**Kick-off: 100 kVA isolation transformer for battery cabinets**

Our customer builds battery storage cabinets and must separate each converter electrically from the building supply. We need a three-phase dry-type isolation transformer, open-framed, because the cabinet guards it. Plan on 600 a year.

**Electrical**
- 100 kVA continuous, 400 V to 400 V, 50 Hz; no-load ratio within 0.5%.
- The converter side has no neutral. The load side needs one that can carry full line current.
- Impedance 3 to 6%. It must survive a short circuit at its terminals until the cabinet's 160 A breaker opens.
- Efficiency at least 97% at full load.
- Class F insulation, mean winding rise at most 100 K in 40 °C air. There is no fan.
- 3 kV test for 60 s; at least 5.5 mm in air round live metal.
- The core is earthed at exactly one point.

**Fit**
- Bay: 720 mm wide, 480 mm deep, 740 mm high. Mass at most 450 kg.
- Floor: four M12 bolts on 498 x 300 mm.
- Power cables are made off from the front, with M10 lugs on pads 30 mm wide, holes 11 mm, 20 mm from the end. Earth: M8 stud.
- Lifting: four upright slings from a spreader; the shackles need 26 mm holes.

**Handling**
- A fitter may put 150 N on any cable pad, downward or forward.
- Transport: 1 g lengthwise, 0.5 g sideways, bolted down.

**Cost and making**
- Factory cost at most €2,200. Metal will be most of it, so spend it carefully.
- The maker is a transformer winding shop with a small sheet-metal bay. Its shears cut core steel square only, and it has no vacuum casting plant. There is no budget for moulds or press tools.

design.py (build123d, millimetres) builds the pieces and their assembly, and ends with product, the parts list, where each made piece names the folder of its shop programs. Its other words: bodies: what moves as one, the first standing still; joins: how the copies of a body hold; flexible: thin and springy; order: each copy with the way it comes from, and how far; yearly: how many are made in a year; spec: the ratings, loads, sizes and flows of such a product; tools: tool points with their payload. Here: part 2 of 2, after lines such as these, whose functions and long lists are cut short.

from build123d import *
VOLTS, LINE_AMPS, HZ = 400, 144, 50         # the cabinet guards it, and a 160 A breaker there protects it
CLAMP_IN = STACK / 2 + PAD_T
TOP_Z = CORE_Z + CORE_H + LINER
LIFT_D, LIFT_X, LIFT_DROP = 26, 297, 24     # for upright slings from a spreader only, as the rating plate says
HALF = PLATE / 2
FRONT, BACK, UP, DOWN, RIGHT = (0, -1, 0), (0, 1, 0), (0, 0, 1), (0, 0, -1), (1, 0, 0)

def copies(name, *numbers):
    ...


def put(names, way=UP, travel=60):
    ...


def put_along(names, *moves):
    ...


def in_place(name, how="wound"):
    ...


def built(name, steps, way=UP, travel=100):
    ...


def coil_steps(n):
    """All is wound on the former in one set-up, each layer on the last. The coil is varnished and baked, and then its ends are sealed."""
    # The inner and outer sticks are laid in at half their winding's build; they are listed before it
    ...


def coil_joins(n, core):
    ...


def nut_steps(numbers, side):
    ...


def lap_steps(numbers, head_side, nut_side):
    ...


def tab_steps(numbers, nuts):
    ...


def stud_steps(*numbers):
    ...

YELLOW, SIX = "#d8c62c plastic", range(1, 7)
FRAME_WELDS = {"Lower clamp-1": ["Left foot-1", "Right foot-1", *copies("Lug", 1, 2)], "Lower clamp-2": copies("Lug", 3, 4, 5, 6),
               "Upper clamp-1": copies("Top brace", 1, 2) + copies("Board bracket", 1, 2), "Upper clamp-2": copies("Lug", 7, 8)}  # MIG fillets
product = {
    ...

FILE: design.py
    "spec": {"volts": VOLTS, "amps": LINE_AMPS, "hz": HZ, "ka": 4.2, "watts_lost": 1900, "cooling": "AN", "ip": 0, "grams": 378000,
             "size": [638, 420, 658],
             "mates": [*[[bar, "lug M10"] for bar in copies("Line terminal", 1, 2, 3) + copies("Primary terminal", 1, 2, 3) + ["Neutral bar-1"]],
                       ["Earth stud-1", "stud M8"]],
             "loads": [{"on": "Upper clamp-1", "newtons": 1850, "way": UP, "at": [LIFT_X, -CLAMP_IN - HALF, TOP_Z - LIFT_DROP + LIFT_D / 2]},  # a sling
                       {"on": "Primary terminal-2", "newtons": 150, "way": FRONT}, {"on": "Line terminal-2", "newtons": 150, "way": DOWN}],  # a hand on a cable
             "swap": {"pull": [0, 0, 1], "grip": "Upper clamp-1", "live": False, "tools": True}},
    "bodies": {"transformer": ["Lower clamp-1"]},
    "joins": [
        *[[clamp, other, "weld"] for clamp, others in FRAME_WELDS.items() for other in others],
        *[join for n, core in enumerate(("Outer limb-1", "Middle limb-1", "Outer limb-2"), 1) for join in coil_joins(n, core)],
        *[[f"{name}-{n}", "Lower yoke-1" if n < 5 else "Upper yoke-1", "glue"] for name in ("Clamp pad", "Block shim") for n in range(1, 9)],
        *[[f"Coil block-{n}", f"Block shim-{n}", "glue"] for n in range(1, 9)],
        *[[f"{name}-{n}", yoke, "glue"] for name, yoke in (("Foot liner", "Lower yoke-1"), ("Brace liner", "Upper yoke-1")) for n in (1, 2)],
        *[[f"{place} liner-{n}", other, "glue"] for place, count in (("Outer", 4), ("Middle", 2)) for n in range(1, count + 1)
          for other in (f"{place} tie plate-{n}", "Lower yoke-1", "Upper yoke-1")],
        *[[f"Bolt tube-{n}", "Lower yoke-1" if n < 4 else "Upper yoke-1", "glue"] for n in range(1, 7)],
        *[[f"Pressure block-{n}", other, "glue"] for n in SIX for other in (f"Upper clamp-{2 - n % 2}", f"Block cushion-{n}")],
        ["Link saddle-1", "Top seal-2", "glue"], ["Long link-1", "Link saddle-1", "glue"],
        *[[f"Bar guide-{n}", f"Top brace-{n}", "glue"] for n in (1, 2)],
        *[[f"Primary bar {phase}-1", f"Bar guide-{n}", "glue"] for phase, n in zip("UVW", (1, 2, 2))],
        *[[f"Terminal stud-{n}", f"Primary terminal-{n}", "solder"] for n in (1, 2, 3)],
        ["Neutral sleeve-1", "Neutral bar-1", "glue"], ["Rating plate-1", "Lower clamp-2", "glue"],  # these two by their own adhesive
    ],
    "order": [  # the core is stacked sheet by sheet, lying on its front clamp, with the strap laid in; it is listed in whole pieces
        {"put": ["Lower clamp-1"]}, put(["Left foot-1", "Right foot-1"], DOWN), put(copies("Lug", 1, 2), FRONT),
        put(copies("Foot liner", 1, 2)),
        put(copies("Outer tie plate", 1, 2) + ["Middle tie plate-1"], BACK), put(copies("Outer liner", 1, 2) + ["Middle liner-1"], BACK),
        put(copies("Clamp pad", 1, 2), BACK), put(["Lower yoke-1"], BACK, 280), put(copies("Outer limb", 1, 2) + ["Middle limb-1"], travel=540),
        put(copies("Outer liner", 3, 4) + ["Middle liner-2"], BACK), put(copies("Outer tie plate", 3, 4) + ["Middle tie plate-2"], BACK),
        put(copies("Clamp pad", 3, 4), BACK), put(["Earth strap-1"], RIGHT),
        *built("lower back clamp", [{"put": ["Lower clamp-2"]}, put(FRAME_WELDS["Lower clamp-2"], BACK)], BACK),
        *stud_steps(1, 2, 3), put(copies("Washer M8", 1, 2), DOWN, 10), put(copies("Bolt M8", 10, 11), DOWN, 32), *nut_steps((10, 11), UP),
        put(["Washer M8-7"], BACK), put(["Earth stud-1"], BACK),
        *[put([name], FRONT) for name in ("Spring washer M8-26", "Nut M8-12", "Spring washer M8-27", "Nut M8-13")],
        put(copies("Block shim", 1, 2, 3, 4)), put(copies("Coil block", 1, 2, 3, 4)), put(copies("Coil sill", *SIX)),
        *coil_steps(1), *coil_steps(2), *coil_steps(3),
        put(copies("Side wedge", *SIX), travel=440), put(copies("Wedge", *SIX), travel=440),
        put(copies("Coil block", 5, 6, 7, 8)), put(copies("Block shim", 5, 6, 7, 8)),
        put(copies("Block cushion", *SIX)), put(copies("Pressure block", *SIX)),
        put(["Upper yoke-1"], travel=100),  # laced in sheet by sheet
        put(copies("Clamp pad", 5, 6, 7, 8), travel=100), put(copies("Brace liner", 1, 2)),
        *built("upper back clamp", [{"put": ["Upper clamp-2"]}, put(copies("Lug", 7, 8), BACK)]),
        *built("upper front clamp", [{"put": ["Upper clamp-1"]}, put(copies("Top brace", 1, 2)), put(copies("Board bracket", 1, 2), FRONT)]),
        *stud_steps(4, 5, 6),  # while the upper clamps are pressed down on the blocks
        put(copies("Washer M8", 3, 4), DOWN, 10), put(copies("Washer M8", 5, 6), DOWN, 10), put(copies("Spring washer M8", 24, 25), DOWN, 10), put(copies("Brace bolt", 1, 2), DOWN, 20),
        {"group": "neutral", "steps": [{"put": ["Neutral bar-1"]}, in_place("Neutral sleeve-1")]},
        put_along(["@neutral"], (0, -10, 0), (-620, 0, 0)), *lap_steps((7, 8, 9), FRONT, BACK),
        put(["Link saddle-1"]), put(["Long link-1"]), put(copies("Short link", 1, 2)), *lap_steps((4, 5, 6), BACK, FRONT),
        put(copies("Bar guide", 1, 2)), put([f"Primary bar {phase}-1" for phase in "UVW"], travel=130),
        {"group": "terminals", "steps": [
            {"put": ["Terminal board-1"]},
            *[step for n in (1, 2, 3) for step in built(f"tab {n}", [{"put": [f"Primary terminal-{n}"]}, put([f"Terminal stud-{n}"], BACK)], FRONT)],
            *tab_steps((1, 2, 3), "Terminal nut")]},
        put_along(["@terminals"], (0, -25, 0), (0, 0, 80)),
        put(copies("Board screw", 1, 2), FRONT), put(copies("Spring washer M6", 1, 2), BACK, 15), put(copies("Nut M6", 1, 2), BACK, 15),
        *tab_steps((4, 5, 6), "Bar nut"), *lap_steps((1, 2, 3), BACK, FRONT),
        put(["Rating plate-1"], BACK),
    ],
}
